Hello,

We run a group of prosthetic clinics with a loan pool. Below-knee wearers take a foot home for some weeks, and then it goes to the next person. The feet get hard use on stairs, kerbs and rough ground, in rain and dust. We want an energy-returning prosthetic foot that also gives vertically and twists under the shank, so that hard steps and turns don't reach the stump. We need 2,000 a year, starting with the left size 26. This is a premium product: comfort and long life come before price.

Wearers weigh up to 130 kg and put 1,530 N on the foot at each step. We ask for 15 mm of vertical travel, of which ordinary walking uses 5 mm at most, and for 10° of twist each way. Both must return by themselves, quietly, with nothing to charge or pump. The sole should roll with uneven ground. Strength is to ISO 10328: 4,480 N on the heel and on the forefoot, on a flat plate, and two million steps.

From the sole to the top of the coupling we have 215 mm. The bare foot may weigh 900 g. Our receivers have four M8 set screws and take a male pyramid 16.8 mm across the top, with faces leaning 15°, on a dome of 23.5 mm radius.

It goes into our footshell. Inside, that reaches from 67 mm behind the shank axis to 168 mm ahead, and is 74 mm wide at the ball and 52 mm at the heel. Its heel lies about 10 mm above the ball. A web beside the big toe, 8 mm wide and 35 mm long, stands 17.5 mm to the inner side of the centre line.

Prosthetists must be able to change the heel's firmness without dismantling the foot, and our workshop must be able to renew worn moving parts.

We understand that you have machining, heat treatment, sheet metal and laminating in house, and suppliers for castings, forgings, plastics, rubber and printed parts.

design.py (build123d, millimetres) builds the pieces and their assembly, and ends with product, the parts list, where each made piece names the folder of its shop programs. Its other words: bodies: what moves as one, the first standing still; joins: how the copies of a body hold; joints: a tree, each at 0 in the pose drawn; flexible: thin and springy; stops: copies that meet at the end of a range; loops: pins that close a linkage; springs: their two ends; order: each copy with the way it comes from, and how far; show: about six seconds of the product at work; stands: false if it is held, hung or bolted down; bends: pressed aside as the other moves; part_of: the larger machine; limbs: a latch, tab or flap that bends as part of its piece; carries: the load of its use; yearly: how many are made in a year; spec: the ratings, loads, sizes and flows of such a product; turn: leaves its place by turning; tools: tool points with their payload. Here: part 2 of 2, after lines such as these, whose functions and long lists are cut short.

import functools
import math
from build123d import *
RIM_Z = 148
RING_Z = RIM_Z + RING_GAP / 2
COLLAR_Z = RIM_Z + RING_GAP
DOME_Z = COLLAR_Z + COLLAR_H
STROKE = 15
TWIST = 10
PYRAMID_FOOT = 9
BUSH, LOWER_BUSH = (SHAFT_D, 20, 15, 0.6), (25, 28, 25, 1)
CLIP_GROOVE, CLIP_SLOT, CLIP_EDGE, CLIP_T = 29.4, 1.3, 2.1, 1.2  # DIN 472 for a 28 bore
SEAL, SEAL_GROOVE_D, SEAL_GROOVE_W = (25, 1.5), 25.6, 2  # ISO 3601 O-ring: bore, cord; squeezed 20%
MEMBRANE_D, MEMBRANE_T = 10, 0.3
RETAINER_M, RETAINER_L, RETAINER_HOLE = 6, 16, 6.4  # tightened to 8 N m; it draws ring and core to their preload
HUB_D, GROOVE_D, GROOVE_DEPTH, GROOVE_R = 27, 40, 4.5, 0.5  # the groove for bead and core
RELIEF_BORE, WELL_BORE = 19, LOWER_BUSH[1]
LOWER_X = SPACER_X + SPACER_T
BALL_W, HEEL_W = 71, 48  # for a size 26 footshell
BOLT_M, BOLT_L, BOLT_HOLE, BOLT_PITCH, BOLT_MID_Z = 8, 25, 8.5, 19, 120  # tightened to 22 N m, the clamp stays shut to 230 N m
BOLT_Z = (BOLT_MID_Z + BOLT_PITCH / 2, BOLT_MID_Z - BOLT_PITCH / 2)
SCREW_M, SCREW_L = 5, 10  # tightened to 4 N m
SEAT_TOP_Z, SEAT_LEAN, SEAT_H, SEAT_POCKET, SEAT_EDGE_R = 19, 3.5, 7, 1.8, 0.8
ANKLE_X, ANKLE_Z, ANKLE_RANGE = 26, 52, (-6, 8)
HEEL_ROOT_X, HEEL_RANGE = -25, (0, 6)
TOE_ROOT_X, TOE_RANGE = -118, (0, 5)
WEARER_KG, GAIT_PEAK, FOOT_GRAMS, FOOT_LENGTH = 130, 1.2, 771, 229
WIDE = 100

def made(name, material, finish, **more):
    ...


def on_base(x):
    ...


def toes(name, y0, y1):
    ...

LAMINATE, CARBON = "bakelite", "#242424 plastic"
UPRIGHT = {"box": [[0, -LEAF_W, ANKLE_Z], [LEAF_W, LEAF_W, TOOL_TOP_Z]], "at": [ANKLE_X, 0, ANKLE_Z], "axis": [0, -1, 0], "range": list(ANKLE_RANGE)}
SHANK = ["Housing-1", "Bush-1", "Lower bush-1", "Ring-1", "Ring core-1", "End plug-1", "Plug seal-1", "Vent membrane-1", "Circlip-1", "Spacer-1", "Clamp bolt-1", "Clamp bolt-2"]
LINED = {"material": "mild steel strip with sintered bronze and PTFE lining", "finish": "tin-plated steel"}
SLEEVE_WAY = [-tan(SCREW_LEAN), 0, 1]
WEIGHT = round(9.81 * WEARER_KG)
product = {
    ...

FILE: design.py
    "pieces": {
        **made("Base spring", LAMINATE, CARBON),
        **made("Lower spring", LAMINATE, CARBON),
        **made("Upper spring", LAMINATE, CARBON),
        **made("Heel seat", "rubber", "#26272a rubber"),
        **made("Heel wedge", "rubber", "#596063 rubber"),
        **made("Lower pad", "rubber", "black rubber"),
        **made("Upper pad", "rubber", "black rubber"),
        **made("Sleeve", "stainless steel 316", "stainless steel"),
        **made("Outer cap", "PC-ABS", "#30333a plastic"),
        **made("Inner cap", "PC-ABS", "#30333a plastic"),
        **made("Spacer", "phenolic laminate", "black plastic"),
        **made("Pressure plate", "stainless steel 316", "stainless steel"),
        **made("Rear cover", "TPU", "#363a3e plastic"),
        **made("Housing", "aluminium 7075-T6", "#8a8980 anodised aluminium"),
        **made("Ring", "rubber", "#25282d plastic"),
        **made("Ring core", "foam", "#d9c48a rubber"),
        **made("Collar", "aluminium 6061-T6", "#828b8a anodised aluminium"),
        **made("Pyramid shaft", "stainless steel 420", "stainless steel"),
        **made("Rebound washer", "rubber NBR", "black rubber"),
        **made("Piston", "aluminium 7075-T6", "#8a8980 anodised aluminium"),
        **made("End plug", "aluminium 6061-T6", "#828b8a anodised aluminium"),
        "Bush": {"bought": "wrapped composite bush {} x {} x {}, PTFE-lined, greased".format(*BUSH), **LINED, "grams": 6.7},
        "Lower bush": {"bought": "wrapped composite bush {} x {} x {}, PTFE-lined, greased".format(*LOWER_BUSH), **LINED, "grams": 23.4},
        "Plug seal": {"bought": "ORING {}x{}".format(*SEAL), "material": "rubber NBR", "finish": "black rubber"},
        "Vent membrane": {"bought": f"self-adhesive ePTFE vent {MEMBRANE_D} x {MEMBRANE_T}, oleophobic, IP68", "material": "PET backing with an acrylic adhesive ring", "finish": "white plastic", "grams": 0.02},
        "Circlip": {"bought": f"bore circlip DIN 472 {WELL_BORE} x {CLIP_T}, groove {CLIP_GROOVE} x {CLIP_SLOT}", "material": "stainless spring steel", "finish": "stainless steel", "grams": 1.8, "flexible": True},
        "Retaining screw": {"bought": f"ISO7380 M{RETAINER_M}x{RETAINER_L}", "material": "stainless steel A4-80", "finish": "stainless steel"},
        "Clamp bolt": {"bought": f"ISO7380 M{BOLT_M}x{BOLT_L}", "material": "stainless steel A4-80", "finish": "stainless steel"},
        "Forefoot screw": {"bought": f"ISO7380 M{SCREW_M}x{SCREW_L}", "material": "stainless steel A4-80", "finish": "stainless steel"},
        "Forefoot washer": {"bought": "large washer ISO7093 M5, 15 x 1", "material": "stainless steel A4", "finish": "stainless steel", "grams": 1.2},
    },
    "bodies": {"sole": ["Base spring-1"], "pylon": ["Pyramid shaft-1", "Collar-1", "Rebound washer-1", "Piston-1", "Retaining screw-1"]},
    "joins": [
        ["Heel seat-1", "Base spring-1", "glue"], ["Lower pad-1", "Base spring-1", "glue"], ["Lower pad-1", "Lower spring-1", "glue"],
        ["Upper pad-1", "Lower spring-1", "glue"], ["Upper pad-1", "Upper spring-1", "glue"],
        ["Outer cap-1", "Upper spring-1", "glue"], ["Inner cap-1", "Upper spring-1", "glue"],
        ["Rear cover-1", "Pressure plate-1", "snap"], ["Heel wedge-1", "Heel seat-1", "snap"], ["Collar-1", "Pyramid shaft-1", "glue"],
        ["Bush-1", "Housing-1", "press"], ["Lower bush-1", "Housing-1", "press"], ["Circlip-1", "Housing-1", "snap"], ["Vent membrane-1", "End plug-1", "glue"],
        # Threadlocker
        ["Retaining screw-1", "Pyramid shaft-1", "glue"],
        *[[f"Clamp bolt-{n}", "Housing-1", "glue"] for n in (1, 2)],
        *[[f"Forefoot screw-{n}", f"Sleeve-{n}", "glue"] for n in (1, 2)],
    ],
    # Passive: the wearer's weight moves every axis and the ring and leaves return it; no drives, supply or cables
    "limbs": [
        {"name": "ankle", "of": "Upper spring-1", **UPRIGHT, "with": SHANK},
        {"name": "rear leaf", "of": "Lower spring-1", **UPRIGHT, "with": ["Pressure plate-1", "Rear cover-1"]},
        {"name": "heel", "of": "Base spring-1", "box": [[HEEL_ROOT_X, -BALL_W, 0], [WIDE, BALL_W, SEAT_TOP_Z]], "at": on_base(HEEL_ROOT_X), "axis": [0, -1, 0],
         "range": list(HEEL_RANGE), "with": ["Heel seat-1", "Heel wedge-1"]},
        toes("outer toes", -BALL_W, 0),
        toes("inner toes", 0, BALL_W),
    ],
    "loops": [{"between": ["ankle", "rear leaf"], "at": [LOWER_X, 0, BOLT_Z[0]], "axis": [1, 0, 0]}],
    "joints": [{"name": "shock", "type": "turn-slide", "on": "ankle", "moves": "pylon", "at": [0, 0, RING_Z], "axis": [0, 0, -1], "range": {"slide": [0, STROKE], "turn": [-TWIST, TWIST]}}],
    "springs": [{"copy": copy, "from": ["ankle", [0, 0, RIM_Z - GROOVE_DEPTH]], "to": ["pylon", [0, 0, COLLAR_Z + GROOVE_DEPTH]]} for copy in ("Ring-1", "Ring core-1")],
    "stops": [{"joint": "shock.slide", "at": 0, "between": ["Rebound washer-1", "Housing-1"]}, {"joint": "shock.slide", "at": STROKE, "between": ["Collar-1", "Housing-1"]},
              *[{"joint": "shock.turn", "at": at, "between": ["Pyramid shaft-1", "Housing-1"]} for at in (-TWIST, TWIST)]],
    "bends": [["Heel wedge-1", "Lower spring-1"]],
    "order": [
        {"put": ["Base spring-1"]},
        {"put": ["Sleeve-1", "Sleeve-2"], "from": [-v for v in SLEEVE_WAY], "travel": 25},
        {"put": ["Heel seat-1", "Lower pad-1"], "from": SLEEVE_WAY, "travel": 30},
        {"put": ["Heel wedge-1"], "from": [0, 0, 1], "travel": 30},
        {"put": ["Lower spring-1"], "from": SLEEVE_WAY, "travel": 50},
        {"put": ["Upper pad-1"], "from": SLEEVE_WAY, "travel": 30},
        {"put": ["Spacer-1"], "from": [-1, 0, 0], "travel": 30},
        {"put": ["Upper spring-1"], "path": [[4.5 * v for v in SLEEVE_WAY], [-40, 0, 40]]},
        {"put": ["Forefoot washer-1", "Forefoot washer-2"], "from": SLEEVE_WAY, "travel": 20},
        {"put": ["Forefoot screw-1", "Forefoot screw-2"], "from": SLEEVE_WAY, "travel": 25},
        {"put": ["Outer cap-1", "Inner cap-1"], "from": SLEEVE_WAY, "travel": 20},
        {"group": "shock unit", "steps": [
            {"put": ["Housing-1"]},
            {"put": ["Bush-1"], "from": [0, 0, 1], "travel": 25},
            {"put": ["Lower bush-1"], "from": [0, 0, -1], "travel": 40},
            {"group": "spring", "steps": [{"put": ["Ring-1"]}, {"put": ["Ring core-1"], "from": [0, 0, 1], "travel": 35}]},
            {"put": ["@spring"], "from": [0, 0, 1], "travel": 20},
            {"group": "pylon", "steps": [{"put": ["Pyramid shaft-1"]}, {"put": ["Collar-1"], "from": [0, 0, -1], "travel": 90}]},
            {"put": ["@pylon"], "from": [0, 0, 1], "travel": 100},
            {"put": ["Rebound washer-1"], "from": [0, 0, -1], "travel": 40},
            {"put": ["Piston-1"], "from": [0, 0, -1], "travel": 40},
            {"put": ["Retaining screw-1"], "from": [0, 0, -1], "travel": 45},
            {"group": "plug", "steps": [{"put": ["End plug-1"]}, {"put": ["Vent membrane-1"], "from": [0, 0, 1], "travel": 10}, {"put": ["Plug seal-1"], "from": [0, 0, 1], "travel": 10}]},
            {"put": ["@plug"], "from": [0, 0, -1], "travel": 15},
            {"put": ["Circlip-1"], "from": [0, 0, -1], "travel": 10}]},
        {"put": ["@shock unit"], "from": [-1, 0, 0], "travel": 60},
        {"put": ["Pressure plate-1"], "from": [1, 0, 0], "travel": 20},
        {"put": ["Clamp bolt-1", "Clamp bolt-2"], "from": [1, 0, 0], "travel": 35},
        {"put": ["Rear cover-1"], "from": [1, 0, 0], "travel": 20},
    ],
    "show": [
        {"move": {"ankle": ANKLE_RANGE[0], "heel": HEEL_RANGE[1], "shock.slide": 10}, "seconds": 1},  # a hard heel strike
        {"move": {"ankle": 0, "heel": 0, "shock.slide": 3}, "seconds": 1},  # the whole weight on the ring
        {"move": {"shock.turn": TWIST}, "seconds": 0.7},  # the wearer turns on the standing foot
        {"move": {"shock.turn": -TWIST}, "seconds": 1.1},
        {"move": {"shock.turn": 0, "shock.slide": 4.1, "ankle": ANKLE_RANGE[1], "outer toes": TOE_RANGE[1], "inner toes": TOE_RANGE[1]}, "seconds": 1.3},  # roll-over
        {"move": {"shock.slide": 0, "ankle": 0, "outer toes": 0, "inner toes": 0}, "seconds": 0.9},  # push-off
    ],
    "tools": [{"on": "Pyramid shaft-1", "at": [0, 0, DOME_Z + PYRAMID_FOOT], "payload_kg": WEARER_KG}],
    "carries": [{"on": ["Pyramid shaft-1"], "newtons": WEIGHT}],
    "spec": {"grams": FOOT_GRAMS, "size": [FOOT_LENGTH, None, None],
             "loads": [{"on": "Pyramid shaft-1", "newtons": round(GAIT_PEAK * WEIGHT), "way": [0, 0, -1]}]},
    "stands": False,
    "part_of": "lower-limb prosthesis",
}
